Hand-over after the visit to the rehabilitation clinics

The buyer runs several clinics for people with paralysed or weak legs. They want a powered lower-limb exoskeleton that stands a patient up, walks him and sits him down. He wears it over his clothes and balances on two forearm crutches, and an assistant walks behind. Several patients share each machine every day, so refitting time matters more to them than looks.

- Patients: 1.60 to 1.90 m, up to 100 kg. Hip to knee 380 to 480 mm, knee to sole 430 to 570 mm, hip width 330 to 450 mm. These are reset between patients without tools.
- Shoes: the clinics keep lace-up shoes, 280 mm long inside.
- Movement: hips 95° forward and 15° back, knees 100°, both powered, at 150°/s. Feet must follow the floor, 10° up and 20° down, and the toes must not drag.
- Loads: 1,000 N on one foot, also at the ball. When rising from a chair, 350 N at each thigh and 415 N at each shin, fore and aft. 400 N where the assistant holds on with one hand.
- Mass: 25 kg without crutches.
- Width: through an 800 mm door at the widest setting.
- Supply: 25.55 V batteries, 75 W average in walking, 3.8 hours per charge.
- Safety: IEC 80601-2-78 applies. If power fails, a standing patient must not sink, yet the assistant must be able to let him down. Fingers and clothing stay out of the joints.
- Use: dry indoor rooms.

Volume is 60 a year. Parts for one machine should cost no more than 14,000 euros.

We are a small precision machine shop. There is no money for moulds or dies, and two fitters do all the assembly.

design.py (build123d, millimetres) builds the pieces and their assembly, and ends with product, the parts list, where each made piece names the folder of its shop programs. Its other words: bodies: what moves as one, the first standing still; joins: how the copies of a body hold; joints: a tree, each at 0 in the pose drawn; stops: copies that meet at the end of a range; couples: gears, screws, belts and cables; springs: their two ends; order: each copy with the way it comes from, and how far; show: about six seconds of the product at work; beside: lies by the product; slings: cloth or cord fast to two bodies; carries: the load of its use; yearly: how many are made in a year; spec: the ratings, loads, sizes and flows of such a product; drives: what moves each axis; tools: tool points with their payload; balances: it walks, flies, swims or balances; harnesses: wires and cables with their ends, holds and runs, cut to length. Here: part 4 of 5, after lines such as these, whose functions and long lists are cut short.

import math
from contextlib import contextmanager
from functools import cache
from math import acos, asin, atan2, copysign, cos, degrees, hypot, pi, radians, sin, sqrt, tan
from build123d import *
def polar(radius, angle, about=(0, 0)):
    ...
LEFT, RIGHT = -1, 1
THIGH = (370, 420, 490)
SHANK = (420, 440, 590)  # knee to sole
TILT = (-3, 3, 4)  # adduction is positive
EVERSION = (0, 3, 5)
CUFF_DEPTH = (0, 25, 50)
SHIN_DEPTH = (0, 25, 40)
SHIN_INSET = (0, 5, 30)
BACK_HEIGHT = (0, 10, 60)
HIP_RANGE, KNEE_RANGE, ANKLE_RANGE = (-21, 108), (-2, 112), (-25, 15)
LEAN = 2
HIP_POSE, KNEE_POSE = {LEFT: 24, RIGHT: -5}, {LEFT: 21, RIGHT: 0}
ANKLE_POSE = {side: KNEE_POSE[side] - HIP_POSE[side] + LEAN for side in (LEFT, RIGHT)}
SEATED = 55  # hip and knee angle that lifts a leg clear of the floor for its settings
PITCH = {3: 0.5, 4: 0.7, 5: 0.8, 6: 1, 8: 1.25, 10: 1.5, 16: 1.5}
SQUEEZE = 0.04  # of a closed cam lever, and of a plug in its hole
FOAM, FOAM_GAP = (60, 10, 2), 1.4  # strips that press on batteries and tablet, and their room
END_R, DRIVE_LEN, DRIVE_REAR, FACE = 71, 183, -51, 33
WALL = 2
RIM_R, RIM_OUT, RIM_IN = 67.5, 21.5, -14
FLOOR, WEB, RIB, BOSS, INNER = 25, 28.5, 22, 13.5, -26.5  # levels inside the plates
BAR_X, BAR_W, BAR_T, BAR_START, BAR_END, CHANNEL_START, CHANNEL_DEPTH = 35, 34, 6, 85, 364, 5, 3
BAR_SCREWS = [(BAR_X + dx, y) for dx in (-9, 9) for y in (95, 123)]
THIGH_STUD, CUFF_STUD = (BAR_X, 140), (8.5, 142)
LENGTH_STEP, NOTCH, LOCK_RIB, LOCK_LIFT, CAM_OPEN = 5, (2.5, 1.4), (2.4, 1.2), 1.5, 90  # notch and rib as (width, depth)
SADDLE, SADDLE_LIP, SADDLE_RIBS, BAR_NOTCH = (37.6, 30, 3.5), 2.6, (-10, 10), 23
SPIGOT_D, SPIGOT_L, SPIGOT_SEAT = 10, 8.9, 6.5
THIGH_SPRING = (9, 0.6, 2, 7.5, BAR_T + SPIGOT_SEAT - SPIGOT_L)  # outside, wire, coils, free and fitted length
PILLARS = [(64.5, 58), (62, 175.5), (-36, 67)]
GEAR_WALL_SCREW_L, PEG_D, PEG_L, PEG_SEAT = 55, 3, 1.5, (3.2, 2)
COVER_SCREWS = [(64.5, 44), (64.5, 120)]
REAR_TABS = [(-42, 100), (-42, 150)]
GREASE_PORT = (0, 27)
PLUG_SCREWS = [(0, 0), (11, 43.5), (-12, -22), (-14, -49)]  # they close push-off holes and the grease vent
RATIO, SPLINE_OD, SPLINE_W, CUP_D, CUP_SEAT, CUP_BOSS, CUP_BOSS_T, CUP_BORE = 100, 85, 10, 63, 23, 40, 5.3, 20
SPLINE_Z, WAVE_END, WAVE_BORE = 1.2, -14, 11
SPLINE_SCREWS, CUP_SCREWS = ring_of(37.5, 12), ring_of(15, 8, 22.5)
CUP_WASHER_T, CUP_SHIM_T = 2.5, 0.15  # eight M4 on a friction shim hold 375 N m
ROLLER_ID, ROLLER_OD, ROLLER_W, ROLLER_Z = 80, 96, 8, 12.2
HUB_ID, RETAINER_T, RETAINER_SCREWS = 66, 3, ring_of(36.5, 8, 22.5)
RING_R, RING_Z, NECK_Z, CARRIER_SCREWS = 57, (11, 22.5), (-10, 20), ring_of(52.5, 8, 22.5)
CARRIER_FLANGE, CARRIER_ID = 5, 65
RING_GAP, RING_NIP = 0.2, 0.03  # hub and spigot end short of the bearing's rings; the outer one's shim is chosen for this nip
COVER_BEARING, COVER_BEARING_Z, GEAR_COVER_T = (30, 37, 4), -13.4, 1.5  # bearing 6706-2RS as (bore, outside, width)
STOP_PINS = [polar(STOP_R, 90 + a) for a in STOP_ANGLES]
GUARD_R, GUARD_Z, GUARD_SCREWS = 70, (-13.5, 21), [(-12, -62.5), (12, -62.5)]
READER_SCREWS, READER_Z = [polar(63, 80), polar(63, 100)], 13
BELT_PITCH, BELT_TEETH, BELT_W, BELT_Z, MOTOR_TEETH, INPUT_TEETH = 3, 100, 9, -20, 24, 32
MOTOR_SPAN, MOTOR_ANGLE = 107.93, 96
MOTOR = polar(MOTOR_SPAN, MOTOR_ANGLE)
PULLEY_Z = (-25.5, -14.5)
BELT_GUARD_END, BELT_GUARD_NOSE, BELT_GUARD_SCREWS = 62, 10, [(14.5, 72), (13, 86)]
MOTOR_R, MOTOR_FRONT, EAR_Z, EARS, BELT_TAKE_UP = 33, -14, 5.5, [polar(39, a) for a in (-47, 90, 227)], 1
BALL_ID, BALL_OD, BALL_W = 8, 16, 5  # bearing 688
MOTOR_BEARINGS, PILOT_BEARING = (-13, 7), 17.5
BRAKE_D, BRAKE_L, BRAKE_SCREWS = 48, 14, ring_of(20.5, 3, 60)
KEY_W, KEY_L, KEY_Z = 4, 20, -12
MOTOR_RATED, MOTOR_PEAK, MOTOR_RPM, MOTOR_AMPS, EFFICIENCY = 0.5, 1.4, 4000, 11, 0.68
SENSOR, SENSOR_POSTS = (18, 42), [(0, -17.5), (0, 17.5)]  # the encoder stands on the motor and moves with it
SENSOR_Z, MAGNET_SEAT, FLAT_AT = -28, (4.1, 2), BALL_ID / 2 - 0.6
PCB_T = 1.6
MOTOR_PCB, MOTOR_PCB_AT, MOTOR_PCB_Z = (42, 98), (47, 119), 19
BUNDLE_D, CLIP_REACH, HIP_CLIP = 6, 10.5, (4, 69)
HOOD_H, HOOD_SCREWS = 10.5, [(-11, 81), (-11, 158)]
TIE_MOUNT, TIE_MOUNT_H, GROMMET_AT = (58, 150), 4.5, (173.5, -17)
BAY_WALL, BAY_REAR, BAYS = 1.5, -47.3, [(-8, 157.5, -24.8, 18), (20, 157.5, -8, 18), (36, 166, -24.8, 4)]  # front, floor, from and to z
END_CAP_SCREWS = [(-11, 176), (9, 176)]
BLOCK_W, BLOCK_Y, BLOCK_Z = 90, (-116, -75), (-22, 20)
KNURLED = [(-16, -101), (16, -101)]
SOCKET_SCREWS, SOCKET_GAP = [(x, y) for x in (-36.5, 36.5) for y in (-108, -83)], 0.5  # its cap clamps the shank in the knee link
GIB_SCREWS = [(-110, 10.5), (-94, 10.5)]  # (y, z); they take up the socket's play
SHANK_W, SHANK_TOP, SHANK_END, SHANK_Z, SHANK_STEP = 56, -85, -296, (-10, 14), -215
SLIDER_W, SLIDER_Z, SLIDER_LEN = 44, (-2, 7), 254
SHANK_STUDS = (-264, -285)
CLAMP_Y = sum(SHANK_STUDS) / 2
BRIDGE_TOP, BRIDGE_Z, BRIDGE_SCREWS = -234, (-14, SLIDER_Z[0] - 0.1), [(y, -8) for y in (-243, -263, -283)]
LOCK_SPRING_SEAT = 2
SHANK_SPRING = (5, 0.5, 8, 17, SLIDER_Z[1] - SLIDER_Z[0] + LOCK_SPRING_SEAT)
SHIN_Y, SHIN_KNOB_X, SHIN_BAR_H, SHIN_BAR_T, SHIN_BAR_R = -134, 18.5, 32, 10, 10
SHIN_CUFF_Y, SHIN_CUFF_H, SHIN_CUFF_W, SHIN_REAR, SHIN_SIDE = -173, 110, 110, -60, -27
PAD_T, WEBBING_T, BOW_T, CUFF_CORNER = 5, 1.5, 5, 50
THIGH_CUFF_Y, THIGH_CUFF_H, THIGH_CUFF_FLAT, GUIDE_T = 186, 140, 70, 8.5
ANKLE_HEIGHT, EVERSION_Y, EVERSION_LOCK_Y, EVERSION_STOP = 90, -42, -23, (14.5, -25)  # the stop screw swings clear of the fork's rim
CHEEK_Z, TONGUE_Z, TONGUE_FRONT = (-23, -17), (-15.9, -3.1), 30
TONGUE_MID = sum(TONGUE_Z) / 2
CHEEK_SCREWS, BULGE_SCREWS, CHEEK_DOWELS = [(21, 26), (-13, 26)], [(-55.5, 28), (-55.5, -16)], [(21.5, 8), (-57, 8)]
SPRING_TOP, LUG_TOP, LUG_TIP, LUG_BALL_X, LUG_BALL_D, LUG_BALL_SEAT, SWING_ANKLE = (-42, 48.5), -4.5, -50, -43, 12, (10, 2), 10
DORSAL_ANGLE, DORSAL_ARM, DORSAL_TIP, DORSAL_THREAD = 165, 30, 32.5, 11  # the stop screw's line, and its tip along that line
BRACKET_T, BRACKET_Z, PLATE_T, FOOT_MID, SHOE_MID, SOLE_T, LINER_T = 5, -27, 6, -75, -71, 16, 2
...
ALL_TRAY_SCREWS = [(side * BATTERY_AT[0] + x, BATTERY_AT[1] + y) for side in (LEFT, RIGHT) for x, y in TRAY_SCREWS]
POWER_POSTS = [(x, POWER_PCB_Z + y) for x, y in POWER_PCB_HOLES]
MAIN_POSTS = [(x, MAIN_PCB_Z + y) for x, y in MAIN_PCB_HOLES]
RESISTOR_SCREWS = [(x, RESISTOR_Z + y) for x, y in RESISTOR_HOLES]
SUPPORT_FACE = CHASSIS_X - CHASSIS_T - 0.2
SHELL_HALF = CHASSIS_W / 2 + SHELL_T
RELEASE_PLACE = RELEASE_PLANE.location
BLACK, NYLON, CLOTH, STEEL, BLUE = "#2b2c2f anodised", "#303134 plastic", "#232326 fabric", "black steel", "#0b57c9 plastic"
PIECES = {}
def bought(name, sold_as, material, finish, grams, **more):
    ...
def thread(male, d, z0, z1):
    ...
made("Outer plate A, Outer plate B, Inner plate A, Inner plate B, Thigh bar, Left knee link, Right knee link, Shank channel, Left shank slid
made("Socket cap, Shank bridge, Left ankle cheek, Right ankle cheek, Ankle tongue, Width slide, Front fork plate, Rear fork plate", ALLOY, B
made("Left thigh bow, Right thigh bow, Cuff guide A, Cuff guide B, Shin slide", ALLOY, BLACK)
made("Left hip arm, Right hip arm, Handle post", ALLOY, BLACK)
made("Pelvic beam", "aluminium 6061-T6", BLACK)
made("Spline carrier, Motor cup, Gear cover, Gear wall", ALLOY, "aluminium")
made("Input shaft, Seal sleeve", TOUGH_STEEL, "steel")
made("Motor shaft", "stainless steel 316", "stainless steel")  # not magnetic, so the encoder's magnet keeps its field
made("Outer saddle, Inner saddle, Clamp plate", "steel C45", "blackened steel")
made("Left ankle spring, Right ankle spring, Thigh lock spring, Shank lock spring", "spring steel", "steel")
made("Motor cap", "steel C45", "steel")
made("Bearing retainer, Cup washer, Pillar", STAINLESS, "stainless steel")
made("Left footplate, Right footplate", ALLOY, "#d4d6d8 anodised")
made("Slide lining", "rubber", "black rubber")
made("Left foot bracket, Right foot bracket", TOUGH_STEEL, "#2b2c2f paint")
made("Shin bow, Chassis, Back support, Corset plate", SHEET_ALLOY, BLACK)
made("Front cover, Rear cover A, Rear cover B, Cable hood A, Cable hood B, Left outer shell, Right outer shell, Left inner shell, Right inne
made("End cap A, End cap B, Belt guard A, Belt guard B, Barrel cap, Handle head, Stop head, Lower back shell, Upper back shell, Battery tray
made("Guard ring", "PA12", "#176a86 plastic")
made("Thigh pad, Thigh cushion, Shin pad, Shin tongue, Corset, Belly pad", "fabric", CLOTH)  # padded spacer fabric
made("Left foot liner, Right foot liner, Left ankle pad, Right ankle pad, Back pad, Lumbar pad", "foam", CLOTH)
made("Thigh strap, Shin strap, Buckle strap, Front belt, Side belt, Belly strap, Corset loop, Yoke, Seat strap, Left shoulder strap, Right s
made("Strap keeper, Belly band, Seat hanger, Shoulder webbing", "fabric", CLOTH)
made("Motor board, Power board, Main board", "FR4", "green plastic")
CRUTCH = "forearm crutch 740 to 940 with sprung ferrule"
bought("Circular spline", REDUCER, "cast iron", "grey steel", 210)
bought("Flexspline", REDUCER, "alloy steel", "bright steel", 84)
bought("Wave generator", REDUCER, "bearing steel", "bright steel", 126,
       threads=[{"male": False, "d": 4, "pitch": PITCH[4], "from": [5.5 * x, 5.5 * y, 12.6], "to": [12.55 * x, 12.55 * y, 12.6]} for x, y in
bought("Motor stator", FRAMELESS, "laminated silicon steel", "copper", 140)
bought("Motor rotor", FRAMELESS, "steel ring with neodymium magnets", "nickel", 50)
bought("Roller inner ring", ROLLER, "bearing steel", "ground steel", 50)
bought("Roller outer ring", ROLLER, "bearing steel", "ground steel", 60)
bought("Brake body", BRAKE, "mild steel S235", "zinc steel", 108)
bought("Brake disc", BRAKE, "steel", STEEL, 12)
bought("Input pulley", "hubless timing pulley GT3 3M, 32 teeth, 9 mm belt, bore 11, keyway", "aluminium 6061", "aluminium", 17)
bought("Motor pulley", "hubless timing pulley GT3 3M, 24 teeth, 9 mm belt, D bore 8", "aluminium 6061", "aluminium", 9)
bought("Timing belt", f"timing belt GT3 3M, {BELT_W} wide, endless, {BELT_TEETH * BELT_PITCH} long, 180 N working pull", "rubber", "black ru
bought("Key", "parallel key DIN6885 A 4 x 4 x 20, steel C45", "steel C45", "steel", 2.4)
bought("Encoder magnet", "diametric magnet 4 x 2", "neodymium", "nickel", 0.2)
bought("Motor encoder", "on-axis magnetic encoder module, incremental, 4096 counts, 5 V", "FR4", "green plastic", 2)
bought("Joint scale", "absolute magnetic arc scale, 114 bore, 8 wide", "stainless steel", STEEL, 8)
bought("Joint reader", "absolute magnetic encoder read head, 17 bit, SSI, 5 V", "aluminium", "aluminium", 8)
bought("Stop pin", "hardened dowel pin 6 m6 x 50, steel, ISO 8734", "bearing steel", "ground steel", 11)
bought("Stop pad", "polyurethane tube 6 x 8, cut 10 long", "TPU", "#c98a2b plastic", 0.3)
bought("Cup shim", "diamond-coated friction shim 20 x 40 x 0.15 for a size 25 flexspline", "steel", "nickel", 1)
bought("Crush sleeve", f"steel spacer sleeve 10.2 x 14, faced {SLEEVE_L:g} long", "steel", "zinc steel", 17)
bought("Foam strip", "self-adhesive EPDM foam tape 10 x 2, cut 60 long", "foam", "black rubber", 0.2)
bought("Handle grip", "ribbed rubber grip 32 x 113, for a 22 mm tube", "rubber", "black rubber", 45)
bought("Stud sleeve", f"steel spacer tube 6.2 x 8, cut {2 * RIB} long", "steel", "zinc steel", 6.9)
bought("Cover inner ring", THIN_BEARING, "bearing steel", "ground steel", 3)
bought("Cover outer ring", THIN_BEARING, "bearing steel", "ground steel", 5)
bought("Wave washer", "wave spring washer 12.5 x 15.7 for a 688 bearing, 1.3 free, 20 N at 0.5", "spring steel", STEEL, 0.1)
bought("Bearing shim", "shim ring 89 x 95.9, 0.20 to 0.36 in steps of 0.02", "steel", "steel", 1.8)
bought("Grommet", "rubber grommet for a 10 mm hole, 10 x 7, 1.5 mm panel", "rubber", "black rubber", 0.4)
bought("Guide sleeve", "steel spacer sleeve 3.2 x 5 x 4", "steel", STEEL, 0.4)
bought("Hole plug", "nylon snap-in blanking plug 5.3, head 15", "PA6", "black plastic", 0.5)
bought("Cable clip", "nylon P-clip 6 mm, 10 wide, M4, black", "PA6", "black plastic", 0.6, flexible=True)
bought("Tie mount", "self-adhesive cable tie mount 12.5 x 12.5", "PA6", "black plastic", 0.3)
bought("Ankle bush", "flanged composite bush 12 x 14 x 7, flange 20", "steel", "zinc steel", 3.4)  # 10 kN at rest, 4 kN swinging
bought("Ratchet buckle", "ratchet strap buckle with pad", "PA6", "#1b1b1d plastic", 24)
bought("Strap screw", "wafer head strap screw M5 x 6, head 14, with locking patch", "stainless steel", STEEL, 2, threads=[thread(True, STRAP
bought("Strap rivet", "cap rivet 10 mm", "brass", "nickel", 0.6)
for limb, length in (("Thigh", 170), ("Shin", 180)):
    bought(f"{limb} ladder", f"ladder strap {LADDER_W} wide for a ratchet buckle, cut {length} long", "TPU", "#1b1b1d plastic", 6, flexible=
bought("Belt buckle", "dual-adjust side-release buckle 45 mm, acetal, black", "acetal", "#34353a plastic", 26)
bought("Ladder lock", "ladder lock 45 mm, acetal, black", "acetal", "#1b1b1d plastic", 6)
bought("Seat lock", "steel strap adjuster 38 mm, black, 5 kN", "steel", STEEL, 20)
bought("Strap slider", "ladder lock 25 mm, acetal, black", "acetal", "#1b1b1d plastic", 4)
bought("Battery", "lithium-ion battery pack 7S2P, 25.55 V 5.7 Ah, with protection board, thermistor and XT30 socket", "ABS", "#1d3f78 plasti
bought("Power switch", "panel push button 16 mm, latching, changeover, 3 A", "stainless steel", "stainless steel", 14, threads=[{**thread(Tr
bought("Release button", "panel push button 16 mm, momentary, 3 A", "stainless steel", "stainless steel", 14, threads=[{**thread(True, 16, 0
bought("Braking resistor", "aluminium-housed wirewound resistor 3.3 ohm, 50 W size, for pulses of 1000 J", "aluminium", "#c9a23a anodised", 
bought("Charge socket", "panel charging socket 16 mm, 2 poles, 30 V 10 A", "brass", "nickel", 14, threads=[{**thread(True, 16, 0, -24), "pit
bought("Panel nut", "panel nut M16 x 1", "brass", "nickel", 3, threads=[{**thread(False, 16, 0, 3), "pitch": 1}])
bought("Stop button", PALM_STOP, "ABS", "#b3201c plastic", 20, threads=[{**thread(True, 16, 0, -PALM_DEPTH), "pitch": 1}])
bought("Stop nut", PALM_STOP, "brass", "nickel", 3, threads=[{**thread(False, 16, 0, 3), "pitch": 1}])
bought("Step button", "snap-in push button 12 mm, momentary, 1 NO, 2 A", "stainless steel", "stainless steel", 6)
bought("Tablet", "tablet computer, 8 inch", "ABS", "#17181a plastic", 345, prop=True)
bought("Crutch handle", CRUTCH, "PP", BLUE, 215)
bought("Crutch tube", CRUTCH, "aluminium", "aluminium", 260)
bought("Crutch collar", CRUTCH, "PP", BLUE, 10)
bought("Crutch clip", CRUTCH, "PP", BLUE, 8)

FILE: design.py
bought("Crutch ferrule", CRUTCH, "rubber", "black rubber", 110)
bought("Crutch bellows", CRUTCH, "TPU", "#f0621a plastic", 12)
bought("Crutch reflector", "reflector plug 21 mm", "acrylic", "#8c1f24 plastic", 4)
bought("Remote module", "Bluetooth remote module with display, three buttons, USB-C and protected 3.63 V 2.6 Ah cell", "ABS", "#46484c plastic", 75)
bought("Shoe sole", "wearer's shoe", "foam", "white plastic", 130, prop=True)
for shoe in ("Left shoe upper", "Right shoe upper"):
    bought(shoe, "wearer's shoe", "fabric", "#8b9097 fabric", 90, prop=True)
for piece, standard in (("Ball inner ring", "BEARING 688"), ("Ball outer ring", "BEARING 688"), ("Ankle pin", "ISO2338 12x28"), ("Insert", "INSERT M3x4"),
                        ("Cheek dowel", "ISO2338 5x16"), ("Spring ball", f"BALL {LUG_BALL_D}"), ("Clinch nut", "CLINCH M5"), ("Washer M5", "ISO7089 M5")):
    PIECES[piece] = {"bought": standard}
bought("Slot nut", "T-slot nut DIN 508 M5 x 6", "steel", STEEL, 3.6, threads=[thread(False, 5, -T_NUT_H, T_NUT_H)])
bought("Lock washer", "wedge lock washer pair M6, 6.5 x 10.8 x 1.8", "steel", "zinc steel", 0.7)
bought("Strap washer", "large washer 3.2 x 12 x 1", "steel", STEEL, 0.8)
bought("Cam washer", "hardened large washer 5.3 x 15 x 1.2", "stainless steel", "stainless steel", 1.4)

SCREWS = {"Cap": "ISO4762", "Button": "ISO7380", "Sunk": "ISO10642", "Set": "ISO4026"}
PIECES["Tapping screw"] = {"bought": "TAPPING 2.9x9.5", "finish": STEEL}
STANDOFFS = {"Encoder post": (3, MOTOR_FRONT - SENSOR_Z, 5, 5), "Board post": (3, STANDOFF, 5.5, CHASSIS_T), "Arm clip post": (4, NECK_Z[0] - ARM_CLIP_Z, 7, 7), "Tie post": (4, 60, 7, 7)}
for piece, (d, length, across, stud) in STANDOFFS.items():
    bought(piece, f"male-female hexagon standoff M{d} x {length:g} + {stud}, {across} across flats, steel", "steel", "zinc steel", round(across**2 * length * 0.0065, 1),
           threads=[thread(True, d, 0, -stud), thread(False, d, length, length - min(2.4 * d, length - 2))])
CAMS = {"Thigh": (6, 78, 86), "Width": (6, 18, 68), "Cuff": (5, 82, 62), "Shank": (5, 23, 62), "Shin": (5, 16, 62), "Back": (5, 8, 72)}  # thread, stud as cut, lever
STROKES = {"Thigh": 2 * LOCK_LIFT, "Shank": LOCK_LIFT}
for piece, (d, length, reach) in CAMS.items():
    unit = f"cam clamping lever M{d} x {length}, lever {reach} mm" + (f", stroke {STROKES[piece]:g}" if piece in STROKES else "")
    bought(f"{piece} cam stud", unit, "stainless steel", "stainless steel", round(9 + d * d * length * 0.006), threads=[thread(True, d, -max(length - 20, 0), -length)])
    bought(f"{piece} cam lever", unit, "aluminium", BLACK, round(reach * d / 20))
THUMB_SCREWS = {"Shank screw": (6, 14, 20, 6), "Cuff knob": (5, 16, 16, 10, 3), "Dorsal stop": (8, 20, 19, 11)}  # 8 mm of the stop screw set the limit from 15 to 0 degrees
for piece, (d, length, head, *_) in THUMB_SCREWS.items():
    bought(piece, f"knurled screw M{d} x {length}, head {head}, with locking patch", "stainless steel", "stainless steel" if d == 6 else STEEL, head, threads=[thread(True, d, 0, -length)])


# ======== Where the copies go, on which body, and in which order

PLACES, BODIES, JOINS, ORDER = {}, {"back": []}, [], []
JOINTS, STOPS, COUPLES, DRIVES, SPRINGS, NAMED = [], [], [], [], [], {}
CARRIED, LOADS, LIMB_KG = [], [], {"thigh": 10, "shin": 4.6, "foot": 1.5}  # of a wearer of 100 kg
OPEN = [ORDER]
SIDES = {LEFT: "left", RIGHT: "right"}


def point(frame, *at):
    return [round(v, 3) for v in (frame * Pos(*at)).position]


def way(frame, *along):
    return [round(v, 6) for v in ((frame * Pos(*along)).position - frame.position).normalized()]


def facing(frame, origin, x, z):
    return frame * Plane(origin, x, z).location


def copy(name, place, body):
    PLACES.setdefault(name, []).append(place)
    BODIES.setdefault(body, []).append(f"{name}-{len(PLACES[name])}")
    return BODIES[body][-1]


def step(copies, come_from, travel=60):
    OPEN[-1].append({"put": list(copies), "from": come_from, "travel": travel})
    return copies


def put(name, place, body, come_from=None, travel=60, join=None):
    """One copy, which comes in along its own z unless told otherwise."""
    new = step([copy(name, place, body)], come_from or way(place, 0, 0, 1), travel)[0]
    if join:
        JOINS.append([new, *join])
    return new


def put_all(name, frame, spots, body, travel=20):
    return step([copy(name, frame * spot, body) for spot in spots], way(frame * spots[0], 0, 0, 1), travel)


def screws(kind, d, length, frame, spots, body):
    name = f"{kind} screw M{d}x{length}"
    PIECES[name] = {"bought": f"{SCREWS[kind]} M{d}x{length}", "finish": STEEL}
    return put_all(name, frame, spots, body, length + 4)


def cam(name, frame, at, out, lever, body):
    place = facing(frame, at, lever, out)
    return step([copy(f"{name} cam {part}", place, body) for part in ("stud", "lever")], way(frame, *out), CAMS[name][1] + 8)[0]


def opening_cam(name, title, place, lock, seat):
    """A cam whose lever swings open on the stud and lets its lock go."""
    stud, lever = step([copy(f"{name} cam stud", place, lock), copy(f"{name} cam lever", place, title)], way(place, 0, 0, 1), CAMS[name][1] + 8)
    joint(title, "hinge", lock, title, place, (0, -1, 0), (0, 0, cam_size(CAMS[name][0])[2]), (0, 0, CAM_OPEN), [lever, stud], holds_by=[lever, seat])
    return stud, lever


def coil(name, place, length, seat, pressed, come_from=None):
    spring = put(name, place, seat, come_from, length + 12)
    SPRINGS.append({"copy": spring, "from": [seat, point(place, 0, 0, 0)], "to": [pressed, point(place, 0, 0, length)]})


def ball_bearing(place, case, turning, come_from, seat=None, held_by="press"):
    """Its outer ring is fixed in the seat named, or else slides."""
    inner, outer = step([copy("Ball inner ring", place, turning), copy("Ball outer ring", place, case)], come_from, 40)
    if seat:
        JOINS.append([outer, seat, held_by])
    return inner


@contextmanager
def group(name, come_from, travel=80, beyond=None):
    """beyond: a second move on its way out."""
    OPEN.append([])
    yield
    steps, way_in = OPEN.pop(), {"path": [[travel * v for v in come_from], beyond]} if beyond else {"from": come_from, "travel": travel}
    OPEN[-1] += [{"group": name, "steps": steps}, {"put": [f"@{name}"], **way_in}]


def joint(name, kind, on, moves, frame, axis, at=(0, 0, 0), span=None, stop=None, **more):
    """span is (least, as drawn, most); stop names the two copies that meet at both its ends."""
    JOINTS.append({"name": name, "type": kind, "on": on, "moves": moves, "at": point(frame, *at), "axis": way(frame, *axis), **more})
    if span:
        JOINTS[-1]["range"] = [round(span[0] - span[1], 2), round(span[2] - span[1], 2)]
    if stop:
        STOPS.extend({"joint": name, "at": end, "between": stop} for end in JOINTS[-1]["range"])


def raised(side):
    """A leg is set, and its ankle swings, with its foot off the floor."""
    return {f"{SIDES[side]} hip": SEATED - HIP_POSE[side], f"{SIDES[side]} knee": SEATED - KNEE_POSE[side]}


def handed(hand, points):
    return [(hand * x, y) for x, y in points]


def leg_frames(pelvis, side):
    """The hip drive's hand is -side, the knee drive's is side."""
    pivot = Pos(BEAM_X, side * PIVOT_Y, BEAM_Z)
    f = {"beam": pelvis * pivot * Rot(-side * TILT[1], 0, 0) * pivot.inverse()}
    f["hip"] = facing(f["beam"] * Rot(0, HIP_POSE[side], 0), (0, side * LEG_Y, 0), (side, 0, 0), (0, side, 0))
    f["arm"] = f["hip"] * Rot(0, 0, side * (180 - HIP_ZERO - HIP_POSE[side]))
    f["knee"] = f["hip"] * Pos(0, THIGH[1]) * Rot(0, 0, 180)
    f["shank"] = f["knee"] * Rot(0, 0, -side * KNEE_POSE[side])
    f["fork"] = f["shank"] * Pos(0, ANKLE_Y[1])
    f["ankle"] = f["fork"] * Rot(0, 0, side * ANKLE_POSE[side])
    pivot = Pos(0, EVERSION_Y, TONGUE_MID)
    f["foot"] = f["ankle"] * pivot * Rot(-EVERSION[1], 0, 0) * pivot.inverse()
    return f


PLATE_Y = -ANKLE_HEIGHT - BRACKET_T - PLATE_T
HIP_HEIGHT = -point(leg_frames(Rot(0, -LEAN, 0), RIGHT)["foot"], 0, PLATE_Y - SOLE_T, SHOE_MID)[2]
PELVIS = Pos(0, 0, HIP_HEIGHT) * Rot(0, -LEAN, 0)
FRAMES = {side: leg_frames(PELVIS, side) for side in SIDES}
REARWARD, FORWARD, UPWARD = way(PELVIS, 1, 0, 0), way(PELVIS, -1, 0, 0), way(PELVIS, 0, 0, 1)


def upright(x):
    """The plane across the back at x: its x is the robot's y, its y the robot's z."""
    return PELVIS * Plane.YZ.offset(x).location


def motor_board_place(frame, hand):
    return facing(frame, (hand * MOTOR_PCB_AT[0], MOTOR_PCB_AT[1], MOTOR_PCB_Z), (hand, 0, 0), (0, 0, -1))


def build_motor(name, frame, hand, case):
    m, rotor = frame * Pos(hand * MOTOR[0], MOTOR[1]), f"{name} rotor"
    out, back = way(m, 0, 0, 1), way(m, 0, 0, -1)
    with group(f"{name} motor", back):
        cup = put("Motor cup", m, case)
        front = ball_bearing(m * Pos(0, 0, MOTOR_BEARINGS[0]), case, rotor, out, cup)
        shaft = put("Motor shaft", m, rotor, join=(front, "press"))
        stator, magnets = step([copy("Motor stator", m, case), copy("Motor rotor", m, rotor)], out)
        rear = ball_bearing(m * Pos(0, 0, MOTOR_BEARINGS[1]), case, rotor, out)
        put("Wave washer", m * Pos(0, 0, MOTOR_BEARINGS[1] + BALL_W), case)
        put("Motor cap", m, case, join=(cup, "press"))
        brake, brake_disc = step([copy("Brake body", m, case), copy("Brake disc", m, rotor)], out)
        screws("Cap", 3, 10, m, above(BOSS + 7, BRAKE_SCREWS), case)
        wheel = put("Motor pulley", m, rotor, back, join=(shaft, "glue"))  # retaining compound; the flat takes the torque
        put("Encoder magnet", m * Pos(0, 0, PULLEY_Z[0]), rotor, back, join=(shaft, "glue"))
        put_all("Encoder post", m, below(MOTOR_FRONT, SENSOR_POSTS), case)
    belt = copy("Timing belt", frame * Rot(0, 0, 90 + hand * (MOTOR_ANGLE - 90)), case)
    OPEN[-1].append({"put": [belt], "in_place": "wound"})  # slipped over the pulleys while the motor is loose
    screws("Cap", 4, 16, m, below(EAR_Z, EARS), case)
    encoder = put("Motor encoder", m * Pos(0, 0, SENSOR_Z) * Rot(0, 0, 90 - 90 * hand), case, back)
    screws("Button", 3, 6, m, below(SENSOR_Z - PCB_T, SENSOR_POSTS), case)
    JOINS.extend([[stator, cup, "glue"], [magnets, shaft, "glue"], [rear, shaft, "press"]])
    NAMED[name].update(stator=stator, magnets=magnets, brake=brake, wheel=wheel, belt=belt, encoder=encoder)


def build_drive(name, frame, hand, case, link_name, link_frame, output):
    """Everything goes onto the outer plate from the wearer's side."""
    letter, wave = "AB"[hand < 0], f"{name} input"
    out, back = way(frame, 0, 0, 1), way(frame, 0, 0, -1)
    plate = put(f"Outer plate {letter}", frame, case)
    put_all("Washer M5", frame, above(FACE, [GREASE_PORT]), case)
    screws("Button", 5, 8, frame, above(FACE + 1, [GREASE_PORT]), case)
    screws("Button", 3, 6, frame, above(FACE, handed(hand, PLUG_SCREWS)), case)
    with group(f"{name} link", back):
        link = put(link_name, link_frame, output)
        step([copy("Roller inner ring", frame, case), copy("Roller outer ring", link_frame, output)], back)
        middle = sum(HIP_TRAVEL if "hip" in name else KNEE_TRAVEL) / 2
        scale_place = link_frame * Rot(0, 0, 90 + (180 - middle) * hand)  # its middle lies under the reader at mid-travel
        put("Joint scale", scale_place, output, way(scale_place, 1, 0, 0), join=(link, "glue"))
    put("Bearing retainer", frame * below(ROLLER_Z, [(0, 0)])[0], case)
    screws("Sunk", 3, 8, frame, below(ROLLER_Z - RETAINER_T, RETAINER_SCREWS), case)
    put("Bearing shim", link_frame * Pos(0, 0, ROLLER_Z - RING_GAP), output, back)
    put("Spline carrier", link_frame, output, back)
    screws("Cap", 4, 16, link_frame, below(CARRIER_FLANGE, CARRIER_SCREWS), output)
    gear_seat = below(SPLINE_Z, [(0, 0)])[0]
    put("Cup shim", frame * Pos(0, 0, CUP_SEAT), case, back)
    flexspline = put("Flexspline", frame * gear_seat * Rot(0, 0, 22.5), case)
    put("Cup washer", frame * below(CUP_SEAT - CUP_BOSS_T, [(0, 0)])[0], case)
    screws("Cap", 4, 14, frame, below(CUP_SEAT - CUP_BOSS_T - CUP_WASHER_T, CUP_SCREWS), case)
    spline = put("Circular spline", link_frame * gear_seat, output)
    with group(f"{name} input shaft", back):  # the pilot bearing is pressed on while the shaft's other end stands on the anvil
        shaft = put("Input shaft", frame, wave)
        pilot = ball_bearing(frame * Pos(0, 0, PILOT_BEARING), case, wave, out, plate, "glue")  # it slips into the plate on medium retaining compound
        put("Key", facing(frame, (0, WAVE_BORE / 2 - KEYWAY_DEPTH, KEY_Z), (0, 0, 1), (0, 1, 0)), wave)
        generator = put("Wave generator", frame * gear_seat * Rot(0, 0, 180), wave)
        for x, y in ((0, -1), (-1, 0)):
            screws("Set", 4, 6, frame, [Plane((x * (WAVE_BORE / 2 + 6), y * (WAVE_BORE / 2 + 6), WAVE_END + STRAIN_WAVE_CUP_P / 2), (0, 0, 1), (x, y, 0)).location], wave)
        with group(f"{name} seal sleeve", back):
            sleeve, race = put("Seal sleeve", frame, wave), frame * Pos(0, 0, COVER_BEARING_Z)
            floating, _ = step([copy("Cover inner ring", race, wave), copy("Cover outer ring", race, output)], back, 20)
        wheel = put("Input pulley", frame, wave, back, join=(shaft, "glue"))  # retaining compound, which seals the keyway; the key takes the torque
    JOINS.extend([[pilot, shaft, "press"], [floating, sleeve, "press"], [sleeve, generator, "glue"]])
    put("Gear cover", link_frame, output, back)
    screws("Cap", 4, 18, link_frame, below(GEAR_FACE - GEAR_COVER_T, SPLINE_SCREWS), output)
    pins = put_all("Stop pin", frame, below(RIM_OUT + 6, handed(hand, STOP_PINS)), case, 70)
    pads = put_all("Stop pad", frame, below(RIM_OUT, handed(hand, STOP_PINS)), case, 70)
    JOINS.extend([pin, other, "press"] for pin, pad in zip(pins, pads) for other in (plate, pad))
    reader = put("Joint reader", frame, case, back)
    screws("Cap", 3, 16, frame, below(READER_Z, READER_SCREWS), case)
    halfway = Pos(0, 0, (INNER + BOSS) / 2)
    put("Gear wall", frame * halfway * Rot(0, 90 - 90 * hand, 0) * halfway.inverse(), case, back)
    put("Guard ring", link_frame, output, back)
    screws("Sunk", 3, 16, link_frame, below(NECK_Z[0], GUARD_SCREWS), output)
    board = put("Motor board", motor_board_place(frame, hand), case)
    screws("Button", 3, 6, frame, below(MOTOR_PCB_Z - PCB_T, handed(hand, MOTOR_PCB_SCREWS)), case)
    NAMED[name] = {"frame": frame, "hand": hand, "case": case, "plate": plate, "link": link, "reader": reader, "board": board}
    build_motor(name, frame, hand, case)
    pillars = step([copy("Pillar", frame * Pos(*at), case) for at in handed(hand, PILLARS)], back)
    put_all("Stud sleeve", frame, below(RIB, handed(hand, [THIGH_STUD if "hip" in name else CUFF_STUD])), case, 60)
    with group(f"{name} inner plate", back):  # it lifts off for a new belt
        inner = put(f"Inner plate {letter}", frame, case)
        put(f"Belt guard {letter}", frame, case, travel=20)
        screws("Button", 3, 8, frame, above(INNER + WALL, handed(hand, BELT_GUARD_SCREWS)), case)
        tie = frame * Pos(hand * TIE_MOUNT[0], TIE_MOUNT[1], INNER)
        mount = put("Tie mount", tie, case, travel=20, join=(inner, "glue"))
    screws("Sunk", 5, 60, frame, below(-FACE, handed(hand, PILLARS)), case)
    screws("Sunk", 4, GEAR_WALL_SCREW_L, frame, gear_wall_heads(hand), case)
    parts = NAMED[name]
    parts.update(pillars=pillars, mount=mount, tie=tie)
    joint(wave, "hinge", case, wave, frame, (0, 0, -hand))
    joint(f"{name} rotor", "hinge", case, f"{name} rotor", frame, (0, 0, -hand), (hand * MOTOR[0], MOTOR[1], 0))
    COUPLES.append({"follows": wave, "drive": name, "ratio": (RATIO + 1) * (-1 if "hip" in name else 1), "between": [generator, flexspline if "hip" in name else spline], "unit": True})
    COUPLES.append({"follows": f"{name} rotor", "drive": wave, "between": [parts["wheel"], wheel], "belt": parts["belt"]})
    gearing = (RATIO + 1) * INPUT_TEETH / MOTOR_TEETH
    DRIVES.append({"joint": name, "by": [parts["stator"], parts["magnets"]], "rated": round(MOTOR_RATED * gearing * EFFICIENCY), "peak": round(MOTOR_PEAK * gearing * EFFICIENCY),
                   "speed": round(6 * MOTOR_RPM / gearing), "brake": True})


def cap_drive(name):
    frame, hand, case = (NAMED[name][key] for key in ("frame", "hand", "case"))
    with group(f"{name} end cap", way(frame, 0, 1, 0), 26, [150 * v for v in way(frame, -hand, 0, 0)]):
        cap = put(f"End cap {'AB'[hand < 0]}", frame, case)
        JOINS.extend([insert, cap, "press"] for insert in put_all("Insert", frame, above(WEB, handed(hand, END_CAP_SCREWS)), case))
        put("Insert", either_hand(frame, hand, FACET_PLACE) * Pos(0, 0, 0.2 - WALL), case, travel=20, join=(cap, "press"))
        gland = facing(frame, (hand * BAYS[-1][0], *GROMMET_AT), (0, 1, 0), (-hand, 0, 0))
        NAMED[name].update(gland=gland, grommet=put("Grommet", gland, case, travel=12, join=(cap, "snap")))
    screws("Sunk", 3, 10, frame, above(FACE, handed(hand, END_CAP_SCREWS)), case)


def close_drive(name):
    frame, hand, case = (NAMED[name][key] for key in ("frame", "hand", "case"))
    with group(f"{name} rear cover", way(frame, -hand, 0, 0), 36):
        cover = put(f"Rear cover {'AB'[hand < 0]}", frame, case)
        JOINS.extend([insert, cover, "press"] for insert in put_all("Insert", frame, below(INNER, handed(hand, REAR_TABS)), case))  # melted in
    screws("Sunk", 3, 10, frame, below(-FACE, handed(hand, REAR_TABS)), case)
    screws("Button", 3, 6, either_hand(frame, hand, FACET_PLACE), above(0, [(0, 0)]), case)
    put("Front cover", frame * Rot(0, 90 - 90 * hand, 0), case, way(frame, hand, 0, 0), 30)
    for spots in (above(FACE + WALL, handed(hand, COVER_SCREWS)), below(-FACE - WALL, handed(hand, COVER_SCREWS))):
        screws("Button", 3, 6, frame, spots, case)


def build_thigh(side):
    f, s = FRAMES[side], SIDES[side]
    hip, knee, upper, lower = f["hip"], f["knee"], f"{s} thigh", f"{s} lower thigh"
    build_drive(f"{s} hip", hip, -side, upper, f"{s.title()} hip arm", f["arm"], f"{s} hip arm")
    seat, bars = FACE - CHANNEL_DEPTH, []
    with group(f"{s} knee drive", way(hip, 0, 1, 0), 140):
        build_drive(f"{s} knee", knee, side, lower, f"{s.title()} knee link", f["shank"], f"{s} shank")
        for face in (-1, 1):
            place = facing(knee, ((side - face) * BAR_X, 0, face * seat), (face, 0, 0), (0, 0, face))
            bars.append(put("Thigh bar", place, lower))
            screws("Sunk", 4, 12, place, above(BAR_T, BAR_SCREWS), lower)
    at = handed(-side, [THIGH_STUD])
    locks, lever_name, saddles = [f"{s} inner saddle", f"{s} outer saddle"], f"{s} thigh lever", []
    opened = {lever_name: CAM_OPEN, **dict.fromkeys(locks, LOCK_LIFT)}
    for lock, piece, spot in zip(locks, ("Inner saddle", "Outer saddle"), below(-seat - BAR_T, at) + above(seat + BAR_T, at)):
        coil("Thigh lock spring", hip * spot * Pos(0, 0, -BAR_T - SPIGOT_SEAT), THIGH_SPRING[-1], upper, lock)
        saddles.append(put(piece, hip * spot, lock, travel=20))
        joint(lock, "slide", upper, lock, hip * spot, (0, 0, 1), span=(0, 0, LOCK_LIFT), after={key: value for key, value in opened.items() if key != lock})
    _, lever = opening_cam("Thigh", lever_name, facing(hip, (*at[0], seat + BAR_T + SADDLE[2] - SQUEEZE), (0, -1, 0), (0, 0, 1)), locks[0], saddles[1])
    for lock, shoe, bar in zip(locks, saddles, bars):
        STOPS.extend([{"joint": lock, "at": 0, "between": [shoe, bar]}, {"joint": lock, "at": LOCK_LIFT, "between": [lever, saddles[1]]}])
    joint(f"{s} hip", "hinge", f"{s} hip arm", upper, hip, (0, 0, side), span=(HIP_RANGE[0], HIP_POSE[side], HIP_RANGE[1]))
    joint(f"{s} thigh length", "slide", upper, lower, hip, (0, 1, 0), (*at[0], 0), THIGH, [bar, shoe], holds_by=[shoe, bar], after={**raised(side), **opened})
    joint(f"{s} knee", "hinge", lower, f"{s} shank", knee, (0, 0, -side), span=(KNEE_RANGE[0], KNEE_POSE[side], KNEE_RANGE[1]))


def on_foot(side, level):
    """The left foot's flat pieces point along their x, the right foot's against it."""
    return facing(FRAMES[side]["foot"], (0, level, FOOT_MID), (-1, 0, 0), (0, 1, 0))


def build_ankle(side):
    s, fork, ankle = SIDES[side], FRAMES[side]["fork"], FRAMES[side]["ankle"]
    lower, swinging, inward = f"{s} lower shank", f"{s} ankle", way(fork, 0, 0, -1)
    in_fork = lambda p: (side * p.X, p.Y, TONGUE_MID)
    slider = put(f"{s.title()} shank slider", fork, lower)
    put("Ankle bush", fork * below(SLIDER_Z[0], [(0, 0)])[0], lower, join=(slider, "press"))
    JOINS.extend([dowel, slider, "press"] for dowel in put_all("Cheek dowel", fork, below(SLIDER_Z[0] + 6, handed(side, CHEEK_DOWELS)), lower))
    with group(f"{s} ankle tongue", inward, 40):
        tongue = put("Ankle tongue", ankle * Pos(0, 0, TONGUE_MID) * Rot(0, 90 - 90 * side, 0) * Pos(0, 0, -TONGUE_MID), swinging)
        put("Ankle pin", ankle * Pos(0, 0, CHEEK_Z[0]), swinging, join=(tongue, "press"))
        put("Spring ball", ankle * Pos(*in_fork(ball_centre())), swinging, way(ankle, 0, 1, 0), 20, (tongue, "glue"))
    foot, head = (Vector(in_fork(end)) for end in spring_ends(side))
    coil(f"{s.title()} ankle spring", facing(fork, head, (0, 0, 1), foot - head), ankle_spring(side)[-1], lower, swinging, way(fork, 0, 1, 0))
    with group(f"{s} ankle cheek", inward):
        cheek = put(f"{s.title()} ankle cheek", fork, lower)
        put("Ankle bush", fork * Pos(0, 0, CHEEK_Z[1]), lower, join=(cheek, "press"))
    screws("Sunk", 5, 30, fork, below(CHEEK_Z[0], handed(side, CHEEK_SCREWS + BULGE_SCREWS)), lower)
    (x, y), (u, v, _) = on_dorsal_line(0, DORSAL_TIP + THUMB_SCREWS["Dorsal stop"][1]), way(DORSAL_LINE, 0, 0, 1)
    dorsal = put("Dorsal stop", facing(fork, (side * x, y, TONGUE_MID), (0, 0, 1), (side * u, v, 0)), lower)
    joint(swinging, "hinge", lower, swinging, fork, (0, 0, side), (0, 0, TONGUE_MID), (ANKLE_RANGE[0], ANKLE_POSE[side], ANKLE_RANGE[1]), after=raised(side))
    STOPS.extend({"joint": swinging, "at": end, "between": [tongue, stop]} for end, stop in zip(JOINTS[-1]["range"], (cheek, dorsal)))
    return slider

def build_foot(side):
    s, ankle, foot = SIDES[side], FRAMES[side]["ankle"], FRAMES[side]["foot"]
    body, swinging, setting, up = f"{s} foot", f"{s} ankle", f"{s} eversion stop", way(foot, 0, 1, 0)
    with group(f"{s} footplate", way(ankle, side, 0, 0), 70):
        bracket = put(f"{s.title()} foot bracket", foot, body)
        plate = put(f"{s.title()} footplate", on_foot(side, PLATE_Y), body, way(foot, 0, -1, 0))
        screws("Sunk", 4, 10, foot, below(ANKLE_HEIGHT, handed(side, FOOT_SCREWS), Plane.XZ), body)
        insole = put(f"{s.title()} insole", on_foot(side, PLATE_Y), body, up, 20, (plate, "glue"))
        put(f"{s.title()} foot liner", on_foot(side, -ANKLE_HEIGHT), body, up, 20, (insole, "glue"))
        put(f"{s.title()} ankle pad", foot * BRACKET_PLACE * Pos(0, 0, -ANKLE_PAD_T), body, up, 100, (bracket, "glue"))
    front = lambda y, off=0: [Plane((side * (TONGUE_FRONT + BRACKET_T + off), y, TONGUE_MID), (0, 1, 0), (side, 0, 0)).location]
    pivot = screws("Button", 8, 16, ankle, front(EVERSION_Y), swinging)[0]
    put_all("Washer M5", ankle, front(EVERSION_LOCK_Y), swinging)
    lock = screws("Button", 5, 14, ankle, front(EVERSION_LOCK_Y, 1), swinging)[0]
    # the wearer's weight presses the bracket's side plate against the tip of a set screw
    tips = [TONGUE_MID + (BRACKET_Z - TONGUE_MID) / cos(radians(a)) - (EVERSION_STOP[1] - 2 - EVERSION_Y) * tan(radians(a)) for a in EVERSION]
    turns, at = [round(360 * (tip - tips[1]) / PITCH[6]) for tip in (tips[0], TONGUE_Z[1] + 1)], handed(side, [EVERSION_STOP])
    screws("Set", 6, 25, ankle, above(tips[1] + 25, at), setting)
    joint(setting, "screw", swinging, setting, ankle, (0, 0, 1), (*at[0], TONGUE_MID), (0, 0, turns[1]), pitch=PITCH[6], comes_out=True)
    joint(f"{s} eversion", "hinge", swinging, body, ankle, (-1, 0, 0), (side * TONGUE_FRONT, EVERSION_Y, TONGUE_MID), EVERSION, [bracket, lock], holds_by=[pivot, bracket], after={**raised(side), setting: turns[0]})
    NAMED[f"{s} footplate"] = plate
    CARRIED.append({"on": plate, "at": point(foot, side * FOOT_CENTRE, -ANKLE_HEIGHT, FOOT_MID), "payload_kg": LIMB_KG["foot"]})
    LOADS.append({"on": plate, "newtons": 1000, "way": up, "at": point(foot, side * FOOT_BALL, PLATE_Y, FOOT_MID)})  # rolling over the ball of the foot


def build_shank(side):
    s, shank = SIDES[side], FRAMES[side]["shank"]
    upper, lower, lock, inward = f"{s} shank", f"{s} lower shank", f"{s} shank lock", way(shank, 0, 0, -1)
    levers = [f"{s} {which} shank lever" for which in ("upper", "lower")]
    with group(f"{s} lower leg", way(shank, 0, -1, 0), 50):
        NAMED[f"{s} channel"] = put("Shank channel", shank, upper)
        with group(f"{s} ankle fork", inward, 50):
            slider = build_ankle(side)
        coil("Shank lock spring", shank * below(SLIDER_Z[1] + LOCK_SPRING_SEAT, [(0, CLAMP_Y)])[0], SHANK_SPRING[-1], upper, lock)
        plate = put("Clamp plate", shank * Pos(0, CLAMP_Y, SLIDER_Z[0]), lock, inward)
        bridge = put("Shank bridge", shank, upper, inward)
        screws("Sunk", 5, 14, shank, above(SHANK_W / 2, BRIDGE_SCREWS, Plane.YZ), upper)
        screws("Sunk", 5, 14, shank, below(-SHANK_W / 2, BRIDGE_SCREWS, Plane.YZ), upper)
        seats = put_all("Cam washer", shank, above(SHANK_Z[1], [(0, y) for y in SHANK_STUDS]), upper)
        studs = [opening_cam("Shank", lever, facing(shank, (0, y, SHANK_Z[1] + CAM_WASHER[2] - SQUEEZE), (-side, 0, 0), (0, 0, 1)), lock, seat)[0] for lever, y, seat in zip(levers, SHANK_STUDS, seats)]
        build_foot(side)
    put_all("Lock washer", shank, above(BLOCK_Z[1], KNURLED), upper)
    put_all("Shank screw", shank, above(BLOCK_Z[1] + 1.8, KNURLED), upper)
    screws("Set", 5, 16, shank, [Plane((side * (SHANK_W / 2 + 16), y, z), (0, 1, 0), (side, 0, 0)).location for y, z in GIB_SCREWS], upper)
    put("Socket cap", shank, upper, inward, 20)
    screws("Sunk", 6, 25, shank, below(BLOCK_Z[0], SOCKET_SCREWS), upper)
    opened = dict.fromkeys(levers, CAM_OPEN)
    joint(lock, "slide", upper, lock, shank, (0, 0, -1), (0, CLAMP_Y, SLIDER_Z[0]), (0, 0, LOCK_LIFT), after=opened)
    STOPS.extend({"joint": lock, "at": end, "between": [plate, stop]} for end, stop in zip(JOINTS[-1]["range"], (slider, bridge)))
    joint(f"{s} shank length", "slide", upper, lower, shank, (0, -1, 0), (0, SHANK_STUDS[0], 3), SHANK, holds_by=[plate, slider], after={**raised(side), **opened, lock: LOCK_LIFT})
    STOPS.extend({"joint": f"{s} shank length", "at": end, "between": [slider, stud]} for end, stud in zip(JOINTS[-1]["range"], studs[::-1]))


def either_hand(frame, hand, place):
    """A place on a piece or on its mirror image; what stands there is alike on both sides of its own xz plane."""
    flip = lambda v: (hand * v.X, v.Y, v.Z)
    return facing(frame, flip(place.position), flip(place.x_axis.direction), flip(place.z_axis.direction))


def on_arm(side, place):
    return either_hand(FRAMES[side]["arm"], -side, place)


def build_arm(side):
    s, frame = SIDES[side], FRAMES[side]["arm"]
    body, barrel, foot = f"{s} hip arm", on_arm(side, AT_BARREL), on_arm(side, HANDLE_FOOT)
    put_all("Arm clip post", frame, below(NECK_Z[0], handed(-side, [(ARM_CLIP[0] + CLIP_REACH, ARM_CLIP[1])])), body)
    post = put_all("Tie post", frame, below(NECK_Z[0], handed(-side, carried(AT_BARREL, [ARM_POST]))), body)[0]
    tube = put("Handle post", foot, body)
    screws("Sunk", 4, 12, frame, above(NECK_Z[1], handed(-side, POST_SCREWS)), body)
    put("Handle grip", foot, body, travel=140, join=(tube, "press"))
    neck = foot * Pos(0, 0, GRIP_SPAN[1])
    if side == LEFT:
        head, nose, deep = put("Handle head", neck, body), neck * HEAD_AXIS * Pos(0, 0, HEAD_ENDS[1]), 18
        button = put("Step button", nose, body, join=(head, "snap"))
    else:
        nose, deep = neck * Pos(0, 0, PALM_TOP), PALM_DEPTH
        with group("right stop head", way(neck, 0, 0, 1)):  # the nut goes in from below
            put("Stop head", neck, body)
            button = put("Stop button", nose, body)
            put("Stop nut", nose * below(-PALM_WALL, [(0, 0)])[0], body, travel=PALM_TOP + 10)
    fixed = screws("Button", 3, 8, neck, below(HEAD_SCREW[0], [(0, HEAD_SCREW[1])], Plane.YZ), body)[0]
    put("Width slide", barrel * Pos(0, 0, SLIDE_SEAT) * Rot(0, 0, 90 + 90 * side), body, way(frame, 0, 0, -1))
    screws("Cap", 6, 20, barrel, above(BOLT_SEAT, SLIDE_BOLTS), body)
    put(f"{s.title()} inner shell", frame, body, way(frame, 0, 0, -1), 170)
    with group(f"{s} outer shell", way(frame, 0, 0, 1), 40):
        put(f"{s.title()} outer shell", frame, body)
        put("Barrel cap", barrel * Pos(0, 0, BARREL_Z[1] - 4), body)
        put_all("Tapping screw", barrel, below(BARREL_Z[1] - 4 - WALL, CAP_SCREWS), body)
    screws("Sunk", 4, 12, frame, above(ARM_Z[1], handed(-side, SHELL_SCREWS)), body)
    LOADS.append({"on": tube, "newtons": 400, "way": way(foot, -1, 0, 0), "at": point(foot, 0, 0, sum(GRIP_SPAN) / 2)})  # the assistant stops a fall
    NAMED[body] = {"post": post, "button": button, "nose": nose, "deep": deep, "fixed": fixed, "foot": foot}


def clip_leg_bundle(side):
    s, f = SIDES[side], FRAMES[side]
    places = {"back": facing(upright(CHASSIS_X + CHASSIS_T), (side * BACK_CLIP[0], BACK_CLIP[1], FORK_T[0]), (side, 0, 0), (0, 0, 1)),
              f"{s} hip arm": facing(f["arm"], (-side * ARM_CLIP[0], ARM_CLIP[1], ARM_CLIP_Z), (-side, 0, 0), (0, 0, -1)),
              f"{s} thigh": facing(f["hip"], (-side * HIP_CLIP[0], HIP_CLIP[1], -FACE), (side, 0, 0), (0, 0, -1))}
    NAMED[f"{s} clips"] = []
    for body, place in places.items():
        NAMED[f"{s} clips"].append((put("Cable clip", place, body, travel=20), place))
        screws("Button", 4, 8, place, above(2.4, [(CLIP_REACH, 0)]), body)


def close_leg(side):
    s, f = SIDES[side], FRAMES[side]
    inward = way(f["hip"], 0, 0, -1)
    for job in (cap_drive, close_drive):
        job(f"{s} hip")
        job(f"{s} knee")
    put(f"Cable hood {'AB'[side == RIGHT]}", f["hip"], f"{s} thigh", inward, 20)
    screws("Sunk", 3, 16, f["hip"], below(-FACE - HOOD_H, handed(-side, HOOD_SCREWS)), f"{s} thigh")
    put("Hole plug", f["hip"] * Pos(-side * CUFF_STUD[0], CUFF_STUD[1], FACE), f"{s} thigh", travel=20, join=(NAMED[f"{s} hip"]["plate"], "snap"))
    put(f"{s.title()} arm lid", f["arm"], f"{s} hip arm", inward, 20)
    screws("Button", 4, 40, f["arm"], below(ARM_Z[0], handed(-side, SHELL_SCREWS[:2])), f"{s} hip arm")


def threaded(name, place, body, *joins):
    """Webbing or a ladder, which is fed through its fittings."""
    new = copy(name, place, body)
    OPEN[-1].append({"put": [new], "in_place": "threaded"})
    JOINS.extend([new, *join] for join in joins)
    return new


def screw_on(name, anchor_place, body):
    place = anchor_place * Pos(0, 0, -WEBBING_T)
    strap = copy(name, place, body)
    OPEN[-1].append({"put": [strap], "in_place": "wound"})
    put("Strap screw", place * Rot(180, 0, 0), body, travel=10)
    return strap


def strap_up(limb, frame, side, y, corner, anchor_place, body):
    """A strap from the bow's inner end carries the buckle; the ladder comes from the outer side and runs through it."""
    (c, s), (flat, radius, *root) = polar(1, BUCKLE_TURN), LADDERS[limb]
    place = facing(frame, (side * corner[0], y, corner[1]), (side * s, 0, -c), (side * c, 0, s))
    strap, (x, z) = screw_on(f"{limb} strap", anchor_place, body), ladder_tail(flat, radius)
    put("Ratchet buckle", place, body, travel=30, join=(strap, "sew"))
    over_tail = Pos(x, 0, z) * Rot(0, BUCKLE_TURN + degrees(KEEPER_AT / radius), 0) * Pos(0, 0, radius + 4 * WEBBING_T)
    put("Strap keeper", place * over_tail * Rot(180, 0, 90), body, way(place * over_tail, 0, 0, 1), 10, (strap, "sew"))
    return threaded(f"{limb} ladder", place, body), place * ladder_hole(*root)


def build_cuffs(side):
    s, knee, shank = SIDES[side], FRAMES[side]["knee"], FRAMES[side]["shank"]
    lower, cuff, (x, y), inward = f"{s} lower thigh", f"{s} thigh cuff", CUFF_STUD, way(knee, 0, 0, -1)
    guide = facing(knee, (side * x, y, -FACE), (side, 0, 0), (0, 0, -1))
    put(f"Cuff guide {'AB'[side < 0]}", guide, lower, travel=20)
    screws("Sunk", 3, 14, knee, below(-FACE - GUIDE_T, handed(side, HOOD_SCREWS[1:])), lower)
    with group(cuff, inward, 8):
        place = facing(knee, (side * x, y, -FACE - GUIDE_T), (-1, 0, 0), (0, 0, -1))
        bow, corner = put(f"{s.title()} thigh bow", place, cuff), (x + THIGH_CUFF_FLAT / 2, THIGH_CUFF_Z - CUFF_CORNER)
        for row, spot in zip(THIGH_ROWS, THIGH_ANCHORS):
            _, hole = strap_up("Thigh", knee, side, row, corner, either_hand(place, side, spot), cuff)
            put("Strap screw", hole * below(-LADDER_T * CUFF_CORNER / LADDER_R, [(0, 0)])[0], cuff, travel=10)
        pad = put("Thigh pad", place * Pos(0, THIGH_CUFF_Y - y, BOW_T), cuff, way(knee, 0, 1, 0), 140, (bow, "glue"))
    nut = put("Slot nut", guide * Pos(0, 0, GUIDE_T + BOW_T - SQUEEZE), lower, travel=20)
    cam("Cuff", knee, (side * x, y, FACE), (0, 0, 1), (0, 1, 0), lower)
    put("Thigh cushion", facing(knee, (side * x, y, THIGH_CUFF_Z - PAD_T), (-1, 0, 0), (0, 0, -1)), cuff, travel=20, join=(pad, "glue"))
    joint(f"{s} thigh cuff depth", "slide", lower, cuff, knee, (-side, 0, 0), (side * x, y, THIGH_CUFF_Z), CUFF_DEPTH, [bow, nut], holds_by=[nut, bow])
    CARRIED.append({"on": bow, "at": point(knee, 0, 0.57 * THIGH[1], THIGH_CUFF_Z - 70), "payload_kg": LIMB_KG["thigh"]})
    behind = (side * (x - THIGH_PAD_X), y + sum(BOW_STEP) / 2, corner[1] - THIGH_SIDE / 2)
    LOADS.append({"on": bow, "newtons": 350, "way": way(knee, -side, 0, 0), "at": point(knee, *behind)})  # rising from a chair

    carrier, cuff, rear, face = f"{s} shin slide", f"{s} shin cuff", -SLIDE_REAR, SLIDE_FACE
    lining = put("Slide lining", shank * Pos(0, SHIN_Y, SHANK_Z[1]), f"{s} shank", travel=20, join=(NAMED[f"{s} channel"], "glue"))
    with group(cuff, way(shank, -side, 0, 0), 120):
        place = facing(shank, (side * (SHIN_REAR - BOW_T), SHIN_BOW_Y, SHIN_MID), (0, 0, -side), (side, 0, 0))
        bow = put("Shin bow", place, cuff)
        pad = put("Shin pad", facing(shank, (side * SHIN_REAR, SHIN_CUFF_Y, SHIN_MID), (0, 0, -side), (side, 0, 0)), cuff, join=(bow, "glue"))
        corner = (SHIN_REAR + SHIN_HEEL + SHIN_FLANK, SHIN_SIDE - CUFF_CORNER)
        front = corner[0] + CUFF_CORNER - PAD_T
        put("Shin tongue", facing(shank, (side * front, SHIN_CUFF_Y, SHIN_MID), (0, 0, 1), (-side, 0, 0)), cuff, travel=20, join=(pad, "sew"))
        for row, inner, outer in zip(SHIN_ROWS, *SHIN_ANCHORS[::side]):
            tab = screw_on("Buckle strap", place * outer, cuff)
            ladder, hole = strap_up("Shin", shank, side, row, corner, place * inner, cuff)
            put("Strap rivet", hole, cuff, travel=8, join=(tab, "crimp"))
            JOINS.append([ladder, tab, "sew"])
        slide = put("Shin slide", facing(shank, (0, SHIN_Y, face), (-side, 0, 0), (0, -side, 0)), carrier, way(shank, -side, 0, 0), 120)
        inset = [cam("Shin", shank, (side * rear, SHIN_Y, SHIN_MID - SHIN_KNOB_X / 2), (-side, 0, 0), (0, -1, 0), cuff),
                 put("Cuff knob", facing(shank, (side * rear, SHIN_Y, SHIN_MID + SHIN_KNOB_X / 2), (0, 1, 0), (-side, 0, 0)), cuff, travel=20)]
    depth = [cam("Shin", shank, (0, SHIN_Y, face), (0, 0, 1), (-side, 0, 0), f"{s} shank"),
             put("Cuff knob", shank * Pos(side * SHIN_KNOB_X, SHIN_Y, face), f"{s} shank", travel=20)]
    joint(f"{s} shin cuff depth", "slide", f"{s} shank", carrier, shank, (-side, 0, 0), (0, SHIN_Y, SHANK_Z[1]), SHIN_DEPTH, holds_by=[lining, slide])
    joint(f"{s} shin cuff inset", "slide", carrier, cuff, shank, (0, 0, -1), (side * rear, SHIN_Y, SHIN_MID), SHIN_INSET, holds_by=[inset[0], slide])
    for setting, studs in zip(JOINTS[-2:], (depth, inset[::-1])):
        STOPS.extend({"joint": setting["name"], "at": end, "between": [slide, stud]} for end, stud in zip(setting["range"], studs))
    CARRIED.append({"on": bow, "at": point(shank, 0, SHIN_CUFF_Y, SHIN_MID), "payload_kg": LIMB_KG["shin"]})
    LOADS.append({"on": bow, "newtons": 415, "way": way(place, 0, 0, 1), "at": point(place, 0, 0, BOW_T)})  # rising from a chair


DECK = upright(CHASSIS_X + CHASSIS_T)


def build_pelvis():
    chassis = put("Chassis", upright(CHASSIS_X), "back")
    for side in SIDES:
        put("Clinch nut", facing(PELVIS, (SUPPORT_X, side * (CHASSIS_W / 2 - CHASSIS_T), SUPPORT_STUDS[0]), (0, 0, 1), (0, -side, 0)), "back", travel=10, join=(chassis, "press"))
    put("Braking resistor", DECK * Pos(0, RESISTOR_Z), "back")
    screws("Button", 3, 5, DECK, above(RESISTOR_FOOT, RESISTOR_SCREWS), "back")
    put("Front fork plate", DECK, "back")
    screws("Button", 6, 12, upright(CHASSIS_X), below(0, FORK_SCREWS), "back")
    beams = {}
    for side, s in SIDES.items():
        frame = FRAMES[side]["beam"]
        with group(f"{s} beam", REARWARD):
            beams[side] = put("Pelvic beam", frame * Pos(BEAM_X, 0, BEAM_Z) * Rot(0, 0, 90 - 90 * side), f"{s} beam")
            for y in (LOCK_Y, PIVOT_Y):  # from the near end; a slave pin holds each until its bolt follows
                put("Crush sleeve", upright(BEAM_X - SLEEVE_L / 2) * Pos(side * y, BEAM_Z), "back", way(frame, 0, -side, 0), y + 10)
    plate = put("Rear fork plate", upright(BEAM_X + BEAM_W / 2), "back")
    bolts = screws("Cap", 10, 55, upright(BEAM_X + BEAM_W / 2), above(FORK_T[1], FORK_BOLTS), "back")
    for (side, s), lock in zip(SIDES.items(), bolts[1::2]):
        frame = FRAMES[side]["beam"]
        joint(f"{s} hip tilt", "hinge", "back", f"{s} beam", PELVIS, (-side, 0, 0), (BEAM_X, side * PIVOT_Y, BEAM_Z), TILT, [beams[side], lock], holds_by=[plate, beams[side]], after=raised(side))
        with group(f"{s} leg", way(frame, 0, side, 0), 130):
            build_thigh(side)
            build_shank(side)
            build_arm(side)
        stud = cam("Width", frame, (BEAM_X, side * WIDTH_STUD_Y[1], BEAM_Z - BEAM_H / 2), (0, 0, -1), polar(1, side * WIDTH_LEVER) + (0,), f"{s} hip arm")
        joint(f"{s} hip width", "slide", f"{s} beam", f"{s} hip arm", frame, (0, side, 0), (BEAM_X, side * WIDTH_STUD_Y[1], BEAM_Z), WIDTH_STUD_Y, [stud, beams[side]], holds_by=[stud, beams[side]], after=raised(side))


def switch_place(side):
    return facing(PELVIS, (SWITCH_AT[0], side * CHASSIS_W / 2, SWITCH_AT[1]), (0, 0, 1), (0, side, 0))


def fit_electrics():
    put_all("Board post", DECK, above(0, POWER_POSTS + MAIN_POSTS), "back")
    put("Power board", DECK * Pos(0, POWER_PCB_Z, STANDOFF), "back")
    put("Main board", DECK * Pos(0, MAIN_PCB_Z, STANDOFF), "back")
    screws("Button", 3, 6, DECK, above(STANDOFF + PCB_T, POWER_POSTS + MAIN_POSTS), "back")
    for side, fitting in ((LEFT, "Charge socket"), (RIGHT, "Power switch")):
        place = DECK * Pos(side * BATTERY_AT[0], BATTERY_AT[1])
        put("Battery", place, "back")
        with group(f"{SIDES[side]} battery tray", REARWARD):
            tray = put("Battery tray", place, "back")
            put("Foam strip", place * below(BATTERY[2] + FOAM_GAP, [(0, 0)])[0], "back", join=(tray, "glue"))
        put(fitting, switch_place(side), "back")
        put("Panel nut", switch_place(side) * below(-CHASSIS_T, [(0, 0)])[0], "back", travel=26)
        clip_leg_bundle(side)
    screws("Button", 3, 6, DECK, above(3, ALL_TRAY_SCREWS), "back")


def close_back():
    support = put("Back support", upright(SUPPORT_FACE), "back support", FORWARD)
    for side in SIDES:
        stud = cam("Back", PELVIS, (SUPPORT_X, side * (CHASSIS_W / 2 + SUPPORT_PLAY + CHASSIS_T), SUPPORT_STUDS[0]), (0, side, 0), (0, 0, 1), "back")
        place = facing(PELVIS, (SUPPORT_X, side * CHASSIS_W / 2, SUPPORT_STUDS[1]), (0, 0, 1), (0, side, 0))
        guide = put("Guide sleeve", place, "back", travel=10)
        put_all("Strap washer", place, above(4, [(0, 0)]), "back")
        screws("Button", 3, 8, place, above(5, [(0, 0)]), "back")
    joint("back height", "slide", "back", "back support", PELVIS, (0, 0, 1), (SUPPORT_X, 0, SUPPORT_STUDS[0]), BACK_HEIGHT, holds_by=[stud, support])
    STOPS.extend({"joint": "back height", "at": end, "between": [support, stop]} for end, stop in zip(JOINTS[-1]["range"], (stud, guide)))
    with group("lower back shell", REARWARD, 100):
        put("Lower back shell", PELVIS, "back")
        put("Release button", PELVIS * RELEASE_PLACE, "back")
        put("Panel nut", PELVIS * RELEASE_PLACE * below(-SHELL_T, [(0, 0)])[0], "back", travel=26)
    put("Upper back shell", PELVIS, "back", REARWARD, 70)
    spots = [(BACK_SCREW_X, z) for z in BACK_SCREWS]
    screws("Button", 3, 6, PELVIS, above(SHELL_HALF, spots, Plane.XZ), "back")
    screws("Button", 3, 6, PELVIS, below(-SHELL_HALF, spots, Plane.XZ), "back")
    holder = put("Tablet holder", PELVIS, "back")
    put_all("Tapping screw", PELVIS, above(BACK_PROFILE[-1][0] + 3, HOLDER_SCREWS), "back")
    c, s = polar(1, TABLET_TILT)
    place = facing(PELVIS, (TABLET_AT[0], 0, TABLET_AT[1]), (0, 1, 0), (c, 0, s))
    for k in (1, 2, 3):
        put("Foam strip", place * Pos(0, k * TABLET[1] / 4, -FOAM_GAP), "back", travel=20, join=(holder, "glue"))
    put("Tablet", place, "back", [0, 1, 0], 170, (holder, "rests"))  # and the foam presses it against the lips
    return support
